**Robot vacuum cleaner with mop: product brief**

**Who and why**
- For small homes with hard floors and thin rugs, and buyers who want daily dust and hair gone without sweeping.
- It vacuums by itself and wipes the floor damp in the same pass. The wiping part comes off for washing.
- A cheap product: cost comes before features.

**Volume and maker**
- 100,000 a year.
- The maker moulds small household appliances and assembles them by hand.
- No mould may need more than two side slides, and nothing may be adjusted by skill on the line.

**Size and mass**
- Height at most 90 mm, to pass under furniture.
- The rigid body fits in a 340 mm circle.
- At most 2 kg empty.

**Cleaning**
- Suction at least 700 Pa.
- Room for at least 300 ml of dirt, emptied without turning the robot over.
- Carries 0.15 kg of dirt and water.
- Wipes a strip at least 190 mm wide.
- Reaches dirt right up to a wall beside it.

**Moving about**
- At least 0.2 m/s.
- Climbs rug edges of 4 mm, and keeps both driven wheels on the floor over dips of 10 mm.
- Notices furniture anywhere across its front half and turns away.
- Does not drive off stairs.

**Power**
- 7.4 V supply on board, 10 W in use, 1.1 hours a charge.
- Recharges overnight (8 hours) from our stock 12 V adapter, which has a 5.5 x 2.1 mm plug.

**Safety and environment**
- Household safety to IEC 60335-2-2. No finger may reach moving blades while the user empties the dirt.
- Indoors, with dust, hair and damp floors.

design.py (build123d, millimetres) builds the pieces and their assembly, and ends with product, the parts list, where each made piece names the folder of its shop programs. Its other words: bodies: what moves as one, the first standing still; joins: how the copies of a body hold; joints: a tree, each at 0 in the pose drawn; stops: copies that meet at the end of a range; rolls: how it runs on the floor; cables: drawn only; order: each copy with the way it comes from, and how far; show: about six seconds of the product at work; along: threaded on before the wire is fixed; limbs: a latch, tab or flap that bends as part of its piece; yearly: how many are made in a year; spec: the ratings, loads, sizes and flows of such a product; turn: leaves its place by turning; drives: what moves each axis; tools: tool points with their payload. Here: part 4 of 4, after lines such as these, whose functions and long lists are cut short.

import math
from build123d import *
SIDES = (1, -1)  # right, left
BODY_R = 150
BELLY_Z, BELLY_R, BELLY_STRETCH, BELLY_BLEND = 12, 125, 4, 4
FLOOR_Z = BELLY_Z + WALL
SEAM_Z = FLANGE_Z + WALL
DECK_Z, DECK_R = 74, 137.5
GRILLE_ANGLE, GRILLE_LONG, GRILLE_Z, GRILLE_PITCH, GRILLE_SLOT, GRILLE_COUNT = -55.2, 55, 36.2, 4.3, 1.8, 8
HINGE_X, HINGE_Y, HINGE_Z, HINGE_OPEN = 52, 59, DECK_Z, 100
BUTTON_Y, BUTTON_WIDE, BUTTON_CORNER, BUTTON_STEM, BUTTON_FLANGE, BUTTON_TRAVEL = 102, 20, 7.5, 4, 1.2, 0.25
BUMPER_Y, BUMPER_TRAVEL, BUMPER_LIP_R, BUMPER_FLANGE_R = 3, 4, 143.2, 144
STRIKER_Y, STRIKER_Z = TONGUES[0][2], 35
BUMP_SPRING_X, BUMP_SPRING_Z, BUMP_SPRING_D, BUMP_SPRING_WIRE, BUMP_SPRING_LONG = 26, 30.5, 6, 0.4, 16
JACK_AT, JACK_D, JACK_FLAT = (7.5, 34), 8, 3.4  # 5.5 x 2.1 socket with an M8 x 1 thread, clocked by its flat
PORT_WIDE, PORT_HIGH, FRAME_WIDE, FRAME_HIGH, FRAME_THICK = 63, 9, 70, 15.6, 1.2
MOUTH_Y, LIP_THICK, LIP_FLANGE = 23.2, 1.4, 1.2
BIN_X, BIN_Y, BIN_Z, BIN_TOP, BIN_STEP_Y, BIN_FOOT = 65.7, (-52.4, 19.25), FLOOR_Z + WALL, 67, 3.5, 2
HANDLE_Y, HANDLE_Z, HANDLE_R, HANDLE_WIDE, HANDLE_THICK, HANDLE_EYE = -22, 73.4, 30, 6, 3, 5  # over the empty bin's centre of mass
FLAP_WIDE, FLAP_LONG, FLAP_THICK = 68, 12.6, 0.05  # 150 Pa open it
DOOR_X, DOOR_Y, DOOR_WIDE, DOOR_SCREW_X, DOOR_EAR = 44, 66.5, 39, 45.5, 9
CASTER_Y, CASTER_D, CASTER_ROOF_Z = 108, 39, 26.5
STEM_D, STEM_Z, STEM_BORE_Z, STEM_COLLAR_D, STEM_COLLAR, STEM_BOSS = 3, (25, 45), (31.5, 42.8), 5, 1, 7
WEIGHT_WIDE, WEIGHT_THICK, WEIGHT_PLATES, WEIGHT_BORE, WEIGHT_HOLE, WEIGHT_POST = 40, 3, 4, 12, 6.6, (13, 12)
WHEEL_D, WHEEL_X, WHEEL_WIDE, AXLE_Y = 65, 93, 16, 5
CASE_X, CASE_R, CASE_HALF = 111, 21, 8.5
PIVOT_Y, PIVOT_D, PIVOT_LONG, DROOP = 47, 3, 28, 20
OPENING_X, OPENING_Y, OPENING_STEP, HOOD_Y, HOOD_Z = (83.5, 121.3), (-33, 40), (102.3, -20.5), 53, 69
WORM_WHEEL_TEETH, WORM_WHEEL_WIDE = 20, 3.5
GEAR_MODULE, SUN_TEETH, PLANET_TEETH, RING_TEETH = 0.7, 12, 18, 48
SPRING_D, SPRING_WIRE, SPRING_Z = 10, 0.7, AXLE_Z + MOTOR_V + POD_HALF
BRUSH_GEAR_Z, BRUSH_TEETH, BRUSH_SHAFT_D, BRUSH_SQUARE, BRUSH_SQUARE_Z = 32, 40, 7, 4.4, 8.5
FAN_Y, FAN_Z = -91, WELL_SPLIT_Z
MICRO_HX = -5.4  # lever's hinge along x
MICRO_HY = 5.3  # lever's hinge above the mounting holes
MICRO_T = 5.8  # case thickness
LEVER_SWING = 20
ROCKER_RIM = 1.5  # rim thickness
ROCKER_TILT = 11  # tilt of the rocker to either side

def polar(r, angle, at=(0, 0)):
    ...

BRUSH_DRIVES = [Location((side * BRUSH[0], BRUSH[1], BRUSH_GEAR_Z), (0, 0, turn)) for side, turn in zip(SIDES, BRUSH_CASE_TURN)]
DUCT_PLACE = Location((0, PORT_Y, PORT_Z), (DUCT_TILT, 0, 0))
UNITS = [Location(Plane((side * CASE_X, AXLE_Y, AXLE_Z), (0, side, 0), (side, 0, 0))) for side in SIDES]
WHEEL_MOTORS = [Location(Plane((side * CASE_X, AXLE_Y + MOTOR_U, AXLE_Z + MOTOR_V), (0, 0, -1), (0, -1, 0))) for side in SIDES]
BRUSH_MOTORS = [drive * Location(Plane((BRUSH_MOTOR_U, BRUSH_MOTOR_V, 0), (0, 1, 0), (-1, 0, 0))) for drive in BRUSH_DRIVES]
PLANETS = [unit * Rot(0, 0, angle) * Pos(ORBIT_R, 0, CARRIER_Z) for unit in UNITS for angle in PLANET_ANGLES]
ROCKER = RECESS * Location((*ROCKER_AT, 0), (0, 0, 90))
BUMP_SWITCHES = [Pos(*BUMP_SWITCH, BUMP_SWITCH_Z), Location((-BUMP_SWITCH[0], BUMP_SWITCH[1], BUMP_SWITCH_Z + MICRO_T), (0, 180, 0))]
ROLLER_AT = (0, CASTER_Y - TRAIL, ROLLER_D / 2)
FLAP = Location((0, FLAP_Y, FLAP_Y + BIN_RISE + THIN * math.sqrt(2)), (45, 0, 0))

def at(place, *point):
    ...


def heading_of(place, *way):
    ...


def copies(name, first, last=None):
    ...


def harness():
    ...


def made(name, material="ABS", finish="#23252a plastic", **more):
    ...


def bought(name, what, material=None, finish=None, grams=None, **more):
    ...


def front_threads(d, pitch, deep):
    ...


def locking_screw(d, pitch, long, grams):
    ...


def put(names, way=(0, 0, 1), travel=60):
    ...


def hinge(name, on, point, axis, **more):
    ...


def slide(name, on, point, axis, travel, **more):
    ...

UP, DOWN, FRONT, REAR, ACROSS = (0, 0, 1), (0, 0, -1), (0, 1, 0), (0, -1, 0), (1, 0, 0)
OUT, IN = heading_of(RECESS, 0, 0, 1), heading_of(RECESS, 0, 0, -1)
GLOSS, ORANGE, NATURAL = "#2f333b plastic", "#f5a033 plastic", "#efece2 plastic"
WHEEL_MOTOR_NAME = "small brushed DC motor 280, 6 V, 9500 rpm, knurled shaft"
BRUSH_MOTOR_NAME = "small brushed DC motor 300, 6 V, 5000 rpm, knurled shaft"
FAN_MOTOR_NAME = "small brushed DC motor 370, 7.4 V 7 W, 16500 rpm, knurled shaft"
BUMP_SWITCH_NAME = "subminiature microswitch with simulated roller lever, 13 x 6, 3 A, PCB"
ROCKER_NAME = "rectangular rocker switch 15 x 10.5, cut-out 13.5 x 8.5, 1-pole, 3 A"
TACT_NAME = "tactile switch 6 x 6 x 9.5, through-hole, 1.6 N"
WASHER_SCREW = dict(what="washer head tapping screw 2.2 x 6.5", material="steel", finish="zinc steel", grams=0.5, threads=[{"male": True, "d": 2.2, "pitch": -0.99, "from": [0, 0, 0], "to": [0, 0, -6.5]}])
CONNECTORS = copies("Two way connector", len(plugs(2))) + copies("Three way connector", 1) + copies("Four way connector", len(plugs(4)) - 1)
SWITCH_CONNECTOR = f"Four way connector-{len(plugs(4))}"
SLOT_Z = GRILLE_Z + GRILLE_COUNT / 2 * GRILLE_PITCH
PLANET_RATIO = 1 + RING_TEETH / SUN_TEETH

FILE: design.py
def one_side(k):
    """Bodies, joins, joints and so on of the wheel unit, side brush and bump switch on the right (1) or left (2)."""
    side, name = SIDES[k - 1], ("right", "left")[k - 1]
    inner, outer, cover = (f"{name.title()} {part}-1" for part in ("inner case", "outer case", "wheel hood"))
    planets, screws, ring_cover_screws, tufts, ear_screws = (copies(part, 3 * k - 2, 3 * k) for part in ("Planet", "Case screw", "Ring cover screw", "Bristle tuft", "Brush case screw"))
    arm, wheel, sun_body, brush, axle_at = f"{name} arm", f"{name} wheel", f"{name} sun", f"{name} brush", at(UNITS[k - 1], 0, 0, 0)
    planet_bodies = [f"{name} planet {n}" for n in (1, 2, 3)]
    outward, inward, brush_motor_place = (side, 0, 0), (-side, 0, 0), BRUSH_MOTORS[k - 1]
    ring = ["Brush ring-1"] * (side < 0)
    return {
        "bodies": {
            arm: [inner, outer, *screws, f"Wheel motor-{k}", f"Worm bush-{k}", f"Ring cover-{k}", *ring_cover_screws],
            wheel: [f"Wheel hub-{k}", f"Tyre-{k}", f"Carrier-{k}", f"Axle-{k}"],
            sun_body: [f"Sun wheel-{k}"], f"{name} wheel rotor": [f"Wheel motor shaft-{k}", f"Worm-{k}"],
            **{body: [copy] for body, copy in zip(planet_bodies, planets)},
            brush: [f"Brush gear-{k}", f"Brush hub-{k}", f"Brush screw-{k}", *tufts, *ring],
            f"{name} brush rotor": [f"Brush motor shaft-{k}", f"Worm-{k + 2}"], f"{name} bump lever": [f"Bump switch lever-{k}"],
        },
        "joins": [
            [f"Axle-{k}", f"Carrier-{k}", "press"], [f"Worm-{k}", f"Wheel motor shaft-{k}", "press"], [f"Worm-{k + 2}", f"Brush motor shaft-{k}", "press"],
            [f"Tyre-{k}", f"Wheel hub-{k}", "press"],
            *[[f"Brush hub-{k}", copy, "overmould"] for copy in tufts],
        ],
        "joints": [
            hinge(arm, "frame", (side * CASE_X, PIVOT_Y, SEAM_Z), ACROSS, range=[0, DROOP], lifted=True),
            hinge(wheel, arm, axle_at, ACROSS), hinge(sun_body, arm, axle_at, ACROSS),
            hinge(f"{name} wheel rotor", arm, at(WHEEL_MOTORS[k - 1], 0, 0, 0), REAR),
            *[hinge(body, wheel, at(place, 0, 0, 3), ACROSS) for body, place in zip(planet_bodies, PLANETS[3 * k - 3:])],
            hinge(brush, "frame", at(BRUSH_DRIVES[k - 1], 0, 0, 0), UP),
            hinge(f"{name} brush rotor", "frame", at(brush_motor_place, 0, 0, 0), heading_of(brush_motor_place, 0, 0, 1)),
            hinge(f"{name} bump lever", "frame", at(BUMP_SWITCHES[k - 1], MICRO_HX, MICRO_HY, MICRO_T / 2), (0, 0, -side), range=[0, LEVER_SWING]),
        ],
        "stops": [{"joint": arm, "at": 0, "between": [inner, cover]}, {"joint": arm, "at": DROOP, "between": [inner, "Chassis-1"]}],
        "couples": [
            {"follows": sun_body, "drive": wheel, "ratio": PLANET_RATIO, "between": [f"Sun wheel-{k}", planets[0]], "planet": True},
            *[{"follows": body, "drive": wheel, "ratio": -RING_TEETH / PLANET_TEETH, "between": [copy, inner], "planet": True} for body, copy in zip(planet_bodies, planets)],
            {"follows": f"{name} wheel rotor", "drive": sun_body, "ratio": -WORM_WHEEL_TEETH, "between": [f"Worm-{k}", f"Sun wheel-{k}"]},
            {"follows": f"{name} brush rotor", "drive": brush, "ratio": BRUSH_TEETH, "between": [f"Worm-{k + 2}", f"Brush gear-{k}"]},
        ],
        "followers": [{"joint": f"{name} bump lever", "between": [f"Bump switch lever-{k}", "Bumper flange-1"], "toward": -1}],
        "springs": [
            {"copy": f"Wheel spring-{k}", "from": [arm, [side * CASE_X, AXLE_Y, SPRING_Z]], "to": ["frame", [side * CASE_X, AXLE_Y, HOOD_Z]]},
            {"copy": f"Bumper spring-{k}", "from": ["bumper", [side * BUMP_SPRING_X, STRIKER_Y, BUMP_SPRING_Z]], "to": ["frame", [side * BUMP_SPRING_X, STRIKER_Y - BUMP_SPRING_LONG, BUMP_SPRING_Z]]},
        ],
        "bends": [[copy, f"Tyre-{k}"] for copy in tufts],
        # Greased, a worm passes 0.5 (friction 0.09) and the planets 0.9.
        # Wheel: 2.5 mN m x 100 x 0.45, and 4.8 at the bridge's limit of 1 A x 100 x 0.43. Brush: 0.6 mN m x 40 x 0.5, and 3.2 stalled x 40 x 0.4.
        "drives": [
            {"joint": wheel, "by": [f"Wheel motor-{k}", f"Wheel motor shaft-{k}"], "rated": 0.11, "peak": 0.2, "speed": 480},
            {"joint": brush, "by": [f"Brush motor-{k}", f"Brush motor shaft-{k}"], "rated": 0.012, "peak": 0.05, "speed": 750},
        ],
        "wheel steps": [
            {"group": f"{name} wheel motor", "steps": [{"put": [f"Wheel motor-{k}", f"Wheel motor shaft-{k}"]}, put(f"Worm-{k}", REAR, 20), put(f"Worm bush-{k}", REAR, 10)]},
            {"group": wheel, "steps": [{"put": [f"Wheel hub-{k}"]}, put(f"Tyre-{k}", outward, 25)]},
            {"group": f"{name} wheel unit", "steps": [
                # The planets go in one by one, in view, while the sun is still free to turn; 0.5 g of gear grease goes on them and the journal
                {"put": [inner]}, put(f"Sun wheel-{k}", outward, 25), *[put(copy, inward, 20) for copy in planets],
                put(f"Carrier-{k}", inward, 20), put(f"Ring cover-{k}", inward, 20), put(ring_cover_screws, inward, 20),
                # 0.5 g of gear grease goes on the worm and into the bores for the axle
                put(f"@{name} wheel motor", outward, 25), put(outer, outward, 25), put(screws, outward, 20),
                put(f"@{wheel}", inward, 25), put(f"Axle-{k}", inward, 40), put(f"Pivot pin-{k}", outward, 30), put(f"Wheel spring-{k}", UP, 20)]},
            put(f"@{name} wheel unit", UP, 80), put(cover), put([f"Hood screw-{k + 2 * n}" for n in range(3)]),
        ],
        "drive steps": [
            {"group": f"{name} brush motor", "steps": [{"put": [f"Brush motor-{k}", f"Brush motor shaft-{k}"]}, put(f"Worm-{k + 2}", heading_of(brush_motor_place, 0, 0, 1), 20)]},
            # 0.4 g of gear grease goes on the worm and both journals before the cap
            put(f"Felt washer-{k}"), put(f"Brush case-{k}"), put(f"Brush gear-{k}"), put(f"@{name} brush motor"), put(f"Brush cap-{k}"), put(ear_screws),
            put(f"Brush motor screw-{k}", heading_of(brush_motor_place, 0, 0, 1), 6),
            put([f"Bump switch-{k}", f"Bump switch lever-{k}", f"Bump switch terminals-{k}"]), put(f"Bump switch screw-{k}", UP, 20),
        ],
        "brush steps": [
            # The hub is moulded round its tufts
            {"group": brush, "steps": [{"put": tufts}, put(f"Brush hub-{k}", UP, 20), *[put(copy, DOWN, 10) for copy in ring]]},
            put(f"@{brush}", DOWN, 20), put(f"Brush screw-{k}", DOWN, 20),
        ],
    }


RIGHT, LEFT = one_side(1), one_side(2)


def each_side(key):
    return RIGHT[key] + LEFT[key]


product = {
    "name": "Robot vacuum cleaner with mop",
    "yearly": 100000,
    "pieces": {
        **made("Chassis"), **made("Shell", finish=GLOSS), **made("Lid", finish=GLOSS), **made("Front panel", finish=GLOSS), **made("Button", "PC", GLOSS),
        **made("Bumper", finish=GLOSS), **made("Bumper flange"), **made("Bumper strip", "rubber EPDM", "black rubber"), **made("Bumper spring", "stainless steel 304", "stainless steel"),
        **made("Switch housing"), **made("Nozzle plate"), **made("Scraper lip", "TPE", "black rubber"), **made("Duct"), **made("Duct seal", "foam", "dark grey foam"),
        **made("Battery door"), **made("Battery pad", "foam", "dark grey foam"),
        **made("Caster turret", "acetal (POM)", "black plastic"), **made("Caster roller", "PA6", "black plastic"),
        **made("Caster stem", "cold-heading steel C10C", "zinc steel"), **made("Nose weight", "galvanised steel DX51D", "zinc steel"),
        **made("Right outer case", "acetal (POM)", "black plastic"), **made("Left outer case", "acetal (POM)", "black plastic"),
        **made("Right inner case", "acetal (POM)", "black plastic"), **made("Left inner case", "acetal (POM)", "black plastic"),
        **made("Right wheel hood"), **made("Left wheel hood"), **made("Wheel spring", "stainless steel 304", "stainless steel"),
        **made("Worm", "free-cutting steel 11SMnPb30", "steel"), **made("Sun wheel", "acetal (POM)", NATURAL), **made("Planet", "PA6", NATURAL), **made("Carrier", "acetal (POM)", NATURAL),
        **made("Ring cover", "PA6", "black plastic"), **made("Wheel hub", finish="black plastic"), **made("Tyre", "TPE", "black rubber"), **made("Axle", "cold-heading steel C10C", "zinc steel"),
        **made("Brush case", "PA6-GF30"), **made("Brush cap", "PA6-GF30"), **made("Brush gear", "acetal (POM)", NATURAL), **made("Felt washer", "felt", "grey felt"), **made("Brush hub", "PP", ORANGE),
        **made("Fan scroll"), **made("Fan cover"), **made("Impeller", finish=NATURAL), **made("Impeller shroud", finish=NATURAL), **made("Fan sleeve", "TPE", "black rubber"),
        **made("Bin", finish="clear"), **made("Bin cover", finish="clear"), **made("Bin handle", finish=ORANGE),
        **made("Outlet seal", "foam", "black foam"), **made("Cover seal", "foam", "dark grey foam"),
        **made("Filter frame"), **made("Filter felt", "felt", "white felt"), **made("Filter screen", "fabric", "white fabric"), **made("Inlet flap", "PET", "clear", flexible=True),
        **made("Long hook strip", "fabric", "black fabric"), **made("Short hook strip", "fabric", "black fabric"),
        **made("Mop backing", "fabric", "white fabric"), **made("Mop wadding", "felt", "white felt"), **made("Mop pile", "fabric", "white fabric"),
        **made("Main board", "FR4", "green"), **made("Switch board", "FR4", "green"),
        **bought("Wheel motor", WHEEL_MOTOR_NAME, "steel", "zinc steel", 41.5), **bought("Wheel motor shaft", WHEEL_MOTOR_NAME, "steel", "steel", 0.3),
        **bought("Brush motor", BRUSH_MOTOR_NAME, "steel", "zinc steel", 21.6, threads=front_threads(2, 0.4, 3)), **bought("Brush motor shaft", BRUSH_MOTOR_NAME, "steel", "steel", 0.24),
        **bought("Fan motor", FAN_MOTOR_NAME, "steel", "zinc steel", 51, threads=front_threads(3, 0.5, 4)),
        **bought("Fan motor shaft", FAN_MOTOR_NAME, "steel", "steel", 0.3),
        **bought("Battery", "lithium-ion battery pack 2S 18650, 7.4 V 2000 mAh, with protection board and thermistor", "steel", "blue plastic", 92),
        **bought("Bump switch", BUMP_SWITCH_NAME, "pbt", "black plastic", 0.45), **bought("Bump switch lever", BUMP_SWITCH_NAME, "stainless steel 301", "stainless steel", 0.1),
        **bought("Bump switch terminals", BUMP_SWITCH_NAME, "brass", "silver-plated", 0.07),
        **bought("Rocker switch", ROCKER_NAME, "pa66", "black plastic", 1.4), **bought("Rocker", ROCKER_NAME, "pa66", "black plastic", 0.5),
        **bought("Tact switch", TACT_NAME, "pa6", "black plastic", 0.25), **bought("Tact plunger", TACT_NAME, "pom", "grey plastic", 0.09),
        **bought("Charging jack", "DC power socket 5.5 x 2.1 with an M8 x 1 neck and two solder tags, 12 V 2 A", "pbt", "black plastic", 1.6, threads=[{"male": True, "d": JACK_D, "pitch": 1, "from": [0, 0, 0], "to": [0, 0, -8]}]),
        **bought("Jack nut", "ISO4035 M8x1"),
        **bought("Drop sensor", "infrared reflective drop sensor 5 V 20 mA, in a clip-in holder", "PC", "#3a2f3d plastic", 1.5),
        **bought("Two way connector", "JST PA socket and plug, 2 way, 3 A", "pa66", "white plastic", 0.3),
        **bought("Three way connector", "JST PA socket and plug, 3 way, 3 A", "pa66", "white plastic", 0.4),
        **bought("Four way connector", "JST PA socket and plug, 4 way, 3 A", "pa66", "white plastic", 0.5),
        **bought("Battery connector", "snap-in wire-to-wire socket, 2 mm pitch, 3 way, 3 A", "pa66", "white plastic", 0.4),
        **bought("Battery plug", "keyed plug with a friction lock, 2 mm pitch, 3 way, 3 A", "pa66", "white plastic", 0.3), **bought("Magnet", "MAGNET 6x3"),
        **bought("Pleat pack", "pleated filter pack, class E10 polyester paper, 120 x 37.4 x 7.5, with edge bands", "filter paper", "white paper", 3),
        **bought("Bristle tuft", "tuft of nylon bristles, 0.15 mm filament", "nylon bristles", "#2b2b2e plastic", 0.3),
        **bought("Grommet", "rubber mounting grommet, bore 4, panel hole 6", "rubber", "black rubber", 0.3), **bought("Brush ring", "large nylon washer DIN 9021 M2.5, 2.7 x 8 x 0.8", "pa66", "white plastic", 0.04),
        **bought("Handle pin", "hinge pin 2 x 10, knurled at one end", "steel", "zinc steel", 0.25), **bought("Caster pin", "hinge pin 2 x 22, knurled at one end", "stainless steel 304", "stainless steel", 0.55),
        **bought("Worm bush", "sintered bronze bush 3 x 6 x 4", "sintered bronze SINT-A50, oil-soaked", "bronze, brass-coloured", 0.56),
        **bought("Pivot pin", "ISO2338 3x28"), **bought("Bump switch screw", "TAPPING 1.7x10"),
        **{name: {"bought": "TAPPING 2.9x9.5"} for name in ("Shell screw", "Hood screw", "Board screw")},
        **{name: {"bought": "TAPPING 2.2x6.5"} for name in ("Panel screw", "Fan cover screw", "Ring cover screw")},
        **{name: {"bought": "TAPPING 2.2x6.5", "finish": "blackened steel"} for name in ("Door screw", "Nozzle screw", "Case screw", "Brush screw")},
        **bought("Brush case screw", "TAPPING 2.2x9.5"), **bought("Fan motor screw", **locking_screw(3, 0.5, 5, 0.55)), **bought("Brush motor screw", **locking_screw(2, 0.4, 4, 0.18)),
        **bought("Caster clip", "DIN6799 2.3"), **bought("Weight screw", **WASHER_SCREW), **bought("Fan mount screw", **WASHER_SCREW),
    },
    "bodies": {
        "frame": ["Chassis-1"], **RIGHT["bodies"], **LEFT["bodies"],
        "lid": ["Lid-1", "Magnet-1"], "button": ["Button-1", "Tact plunger-1"], "rocker": ["Rocker-1"],
        "bumper": ["Bumper-1", "Bumper flange-1", "Bumper strip-1"],
        "caster": ["Caster turret-1", "Caster pin-1", "Caster stem-1", "Caster clip-1"], "roller": ["Caster roller-1"],
        "fan": ["Fan motor shaft-1", "Impeller-1", "Impeller shroud-1"],
        "bin": ["Bin-1", "Outlet seal-1", "Bin cover-1", "Cover seal-1", *copies("Handle pin", 2), "Filter frame-1", "Pleat pack-1", "Filter screen-1", "Filter felt-1", "Inlet flap-1"], "handle": ["Bin handle-1"],
        "mop": ["Mop backing-1", "Mop wadding-1", "Mop pile-1"],
    },
    "joins": [
        *each_side("joins"),
        ["Bumper flange-1", "Bumper-1", "weld"], ["Bumper strip-1", "Bumper-1", "glue"],
        ["Duct-1", "Chassis-1", "glue"], ["Duct seal-1", "Duct-1", "glue"], ["Battery pad-1", "Chassis-1", "glue"], ["Battery plug-1", "Battery connector-1", "press"],
        *[[copy, "Chassis-1", "snap"] for copy in [*copies("Drop sensor", 4), "Battery connector-1"]],
        *[[copy, "Chassis-1", "glue"] for copy in ["Long hook strip-1", *copies("Short hook strip", 2)]],
        ["Mop wadding-1", "Mop backing-1", "sew"], ["Mop pile-1", "Mop wadding-1", "sew"],
        ["Rocker switch-1", "Switch housing-1", "snap"], ["Rocker switch-1", "Switch board-1", "solder"], ["Charging jack-1", "Switch board-1", "solder"],
        [SWITCH_CONNECTOR, "Switch board-1", "solder"], *[[copy, "Main board-1", "solder"] for copy in ["Tact switch-1", *CONNECTORS]],
        ["Caster pin-1", "Caster turret-1", "press"], ["Caster stem-1", "Caster turret-1", "press"], ["Caster clip-1", "Caster stem-1", "snap"],
        ["Impeller-1", "Fan motor shaft-1", "press"], ["Impeller shroud-1", "Impeller-1", "weld"], ["Fan sleeve-1", "Fan cover-1", "press"],
        ["Bin cover-1", "Bin-1", "snap"], *[[copy, "Bin cover-1", "press"] for copy in copies("Handle pin", 2)],
        ["Outlet seal-1", "Bin-1", "glue"], ["Cover seal-1", "Bin cover-1", "glue"], ["Magnet-1", "Lid-1", "glue"], ["Magnet-2", "Shell-1", "glue"],
        *[[copy, "Filter frame-1", "glue"] for copy in ("Pleat pack-1", "Filter screen-1", "Filter felt-1")], ["Inlet flap-1", "Bin-1", "glue"],
    ],
    "joints": [
        *each_side("joints"),
        hinge("caster", "frame", (0, CASTER_Y, STEM_BORE_Z[0]), UP), hinge("roller", "caster", ROLLER_AT, ACROSS),
        hinge("fan", "frame", (0, FAN_Y, FAN_Z), FRONT),
        slide("bumper", "frame", (0, STRIKER_Y, SEAM_Z), REAR, BUMPER_TRAVEL),  # it also swings 1.5 degrees either way, so that one switch alone trips
        hinge("lid", "frame", (0, HINGE_Y, HINGE_Z), (-1, 0, 0), range=[0, HINGE_OPEN], holds_by="hand"),  # the magnets hold it shut, and its weight holds it open
        slide("button", "frame", (0, BUTTON_Y, DECK_Z), DOWN, BUTTON_TRAVEL, holds_by=["Tact switch-1", "Tact plunger-1"]),
        hinge("rocker", "frame", at(ROCKER, 0, 0, ROCKER_RIM / 2), heading_of(ROCKER, 0, 1, 0), range=[0, 2 * ROCKER_TILT], holds_by=["Rocker switch-1", "Rocker-1"]),
        slide("bin", "frame", (0, HANDLE_Y, BIN_Z), UP, 70, comes_out=True, holds_by=["Outlet seal-1", "Fan sleeve-1"], after={"lid": HINGE_OPEN}),
        hinge("handle", "bin", (0, HANDLE_Y, HANDLE_Z), (-1, 0, 0), range=[0, 180], holds_by="hand", after={"lid": HINGE_OPEN}),
        slide("mop", "frame", (0, -60, BELLY_Z), DOWN, 20, loose=True),  # it clings to the hook strips and is peeled off
    ],
    "stops": [
        *each_side("stops"),
        *[{"joint": "bumper", "at": end, "between": ["Bumper flange-1", "Chassis-1"]} for end in (0, BUMPER_TRAVEL)],
        {"joint": "lid", "at": 0, "between": ["Lid-1", "Shell-1"]}, {"joint": "lid", "at": HINGE_OPEN, "between": ["Lid-1", "Front panel-1"]},
        {"joint": "bin", "at": 0, "between": ["Bin-1", "Chassis-1"]},
        *[{"joint": "handle", "at": end, "between": ["Bin handle-1", "Bin cover-1"]} for end in (0, 180)],
    ],
    **{key: each_side(key) for key in ("couples", "followers", "springs", "bends")},
    "limbs": [{"name": "flap", "of": "Inlet flap-1", "box": [[-FLAP_WIDE, -FLAP_LONG, -1], [FLAP_WIDE, 4, 1]], "at": at(FLAP, 0, 4, FLAP_THICK), "axis": [-1, 0, 0], "range": [0, 45]}],
    "rolls": {"along": list(FRONT), "wheels": [["right wheel", "Tyre-1"], ["left wheel", "Tyre-2"], ["roller", "Caster roller-1"]]},
    # Fan: 2.7 mN m at 14300 rpm give 800 Pa with a 50 mm impeller; the soft start holds it to 8 mN m
    "drives": [*each_side("drives"), {"joint": "fan", "by": ["Fan motor-1", "Fan motor shaft-1"], "rated": 0.0027, "peak": 0.008, "speed": 85800}],
    "tools": [{"on": "Bin-1", "at": [0, HANDLE_Y, FAN_Z], "payload_kg": 0.15}],
    # Rails
    #   Pack, 7.4 V, 1.42 A in use and 2.3 A with both wheels jammed: socket in the bay, battery plug of the board, 3 A fuse, power plug, rocker switch, and back to the main board.
    #   Charge, 12 V 0.5 A from the adapter (19 and 24 V do no harm): jack, then resettable fuse, TVS, diode and 9.6 V regulator on the switch board,
    #     power plug, BQ24005 charger (8.4 V, 0.37 A), pack; it passes the rocker by.
    #   Logic, 5 V 0.12 A: regulator behind the rocker, for the controller, lamps, buzzer and drop sensors.
    # Loads and inputs, each on a keyed plug of the main board
    #   Wheel motors: the two bridges of a DRV8848, held to 1 A each, pulsed down to 6 V and ramped over 0.5 s; red and black leads with a slack loop.
    #     At an edge they stop within 0.23 s, and they back at half speed.
    #   Fan motor, 0.9 A with a soft start, and both brush motors, 0.08 A at 6 V: a resettable fuse each, and one low-side MOSFET for the fan and one for the brushes.
    #   Shunts tell the controller the current of each wheel, the fan and the brushes, and it reads the bridge's fault pin. After 0.5 s of stall it backs off,
    #     and at the third try it stops all drives and beeps; so it does when the wheels run light (beached) or nothing bumps for 2 minutes.
    #     If it hangs, its watchdog resets it, and pull-downs put the bridge to sleep and turn the MOSFETs off.
    #   Bump switches: one input each, blue leads. Drop sensors: one input each and a shared emitter drive, grey four-core cables.
    #   Pack thermistor: white lead. The rocker cuts every drive; there are no brakes or encoders.
    "cables": harness(),
    "order": [
        {"put": ["Chassis-1"]}, put(copies("Drop sensor", 4)), put("Battery connector-1", DOWN, 40),  # its leads go up through the roof, to the board
        put("Duct-1", heading_of(DUCT_PLACE, 0, 0, 1), 32), put("Duct seal-1", (0, -1, 1), 20),
        {"group": "caster", "steps": [{"put": ["Caster turret-1"]}, put("Caster stem-1", UP, 20), put("Caster roller-1", DOWN, 30), put("Caster pin-1", ACROSS, 30)]},
        put("@caster", DOWN, 40), put("Caster clip-1", REAR, 8),  # the stem is greased first
        *[put(copy, UP, 30) for copy in copies("Nose weight", WEIGHT_PLATES)], put(copies("Weight screw", 2)),
        *each_side("drive steps"), *each_side("wheel steps"),
        {"group": "rotor", "steps": [{"put": ["Impeller-1"]}, put("Impeller shroud-1", FRONT, 20)]},  # welded on an anvil, then balanced by a machine that mills a little off the back disc
        {"group": "fan", "steps": [
            {"put": ["Fan scroll-1"]}, {"put": copies("Grommet", 2), "from": list(UP), "travel": 8}, put(["Fan motor-1", "Fan motor shaft-1"], REAR, 30), put(copies("Fan motor screw", 2), FRONT, 30),
            put("@rotor", FRONT, 30), put("Fan cover-1", FRONT, 20), put(copies("Fan cover screw", 4), FRONT, 30), put("Fan sleeve-1", FRONT, 20)]},
        put("@fan", UP, 70), put(copies("Fan mount screw", 2)),
        {"group": "bumper", "steps": [{"put": ["Bumper flange-1"]}, put("Bumper-1", UP, 20), put("Bumper strip-1", FRONT, 30), put(copies("Bumper spring", 2), REAR, 20)]},
        put("@bumper"),
        {"group": "switches", "steps": [
            {"put": ["Switch housing-1"]}, put(["Rocker switch-1", "Rocker-1"], OUT, 35), put("Charging jack-1", OUT, 35), put("Jack nut-1", IN, 20), put("Switch board-1", IN, 20), put(SWITCH_CONNECTOR, IN, 20)]},
        put("@switches"),
        {"group": "board", "steps": [{"put": ["Main board-1"]}, put(["Tact switch-1", "Tact plunger-1"], UP, 20), put(CONNECTORS, UP, 20)]},
        put("@board"), put(copies("Board screw", 4)),
        {"group": "filter", "steps": [{"put": ["Filter frame-1"]}, put("Pleat pack-1", FRONT, 15), put("Filter screen-1", FRONT, 10), put("Filter felt-1", REAR, 15)]},
        {"group": "cover", "steps": [{"put": ["Bin cover-1"]}, put("Cover seal-1", DOWN, 25)]},
        {"group": "bin", "steps": [
            {"put": ["Bin-1"]}, put("Outlet seal-1", REAR, 10), put("Inlet flap-1"), put("@filter"), put("@cover", UP, 25), put("Bin handle-1", UP, 20), put("Handle pin-1", ACROSS, 20), put("Handle pin-2", (-1, 0, 0), 20)]},
        put("@bin", UP, 70),  # on the line it goes in last, through the open lid
        {"group": "lid", "steps": [{"put": ["Lid-1"]}, put("Magnet-1", DOWN, 20)]},
        {"group": "top", "steps": [{"put": ["Shell-1"]}, put("Magnet-2", DOWN), put("@lid", UP, 40), put("Button-1", UP, 30), put("Front panel-1", UP, 20), put(copies("Panel screw", 6), DOWN)]},
        put("@top", UP, 70), put(copies("Shell screw", 8), DOWN, 70),
        {"group": "nozzle", "steps": [{"put": ["Nozzle plate-1"]}, put("Scraper lip-1", UP, 20)]},
        put("@nozzle", DOWN, 20), put(copies("Nozzle screw", 3), DOWN, 20),
        put("Battery pad-1", DOWN, 40), put("Battery plug-1", DOWN, 40), put("Battery-1", DOWN, 40),
        {"put": ["Battery door-1"], "turn": {"at": [-DOOR_X, DOOR_Y, FLOOR_Z], "axis": list(FRONT), "angle": 8}, "path": [[2.8, 0, 0], [0, 0, -20]]}, put("Door screw-1", DOWN, 20),
        *each_side("brush steps"),
        put(["Long hook strip-1", *copies("Short hook strip", 2)], DOWN, 20),
        {"group": "mop", "steps": [{"put": ["Mop backing-1"]}, put("Mop wadding-1", DOWN, 10), put("Mop pile-1", DOWN, 10)]}, put("@mop", DOWN, 20),
    ],
    "show": [
        {"move": {"button": BUTTON_TRAVEL}, "seconds": 0.2}, {"move": {"button": 0}, "seconds": 0.2},
        {"move": {"roll": 150, "right brush": 360, "left brush": -360, "fan": 720}, "seconds": 1.2, "steady": True},
        {"move": {"bumper": BUMPER_TRAVEL}, "seconds": 0.3},
        {"move": {"roll": 80, "bumper": 0, "caster": 180, "right brush": 540, "left brush": -540, "fan": 1080}, "seconds": 0.6, "steady": True},
        {"move": {"lid": HINGE_OPEN}, "seconds": 1}, {"move": {"handle": 90}, "seconds": 0.4}, {"move": {"bin": 70}, "seconds": 1},
    ],
    "spec": {
        "size": [None, None, 80], "grams": 1550,  # the mass is an estimate
        "volts": 7.4, "watts": 10, "run_hours": 1.1,
        "flows": [  # from the mouth to the room behind the bulkheads, and from there out through one of the sixteen slots
            {"of": "air", "in": [0, MOUTH_Y + PORT_HIGH / 2, BELLY_Z + 1], "out": [*polar(BODY_R - 7, GRILLE_ANGLE), SLOT_Z], "open": {"flap": 45}, "bore": 6},
            {"of": "air", "in": [*polar(BODY_R - 7, GRILLE_ANGLE), SLOT_Z], "out": [*polar(BODY_R - 0.6, GRILLE_ANGLE), SLOT_Z], "bore": 1.5}],
    },
}
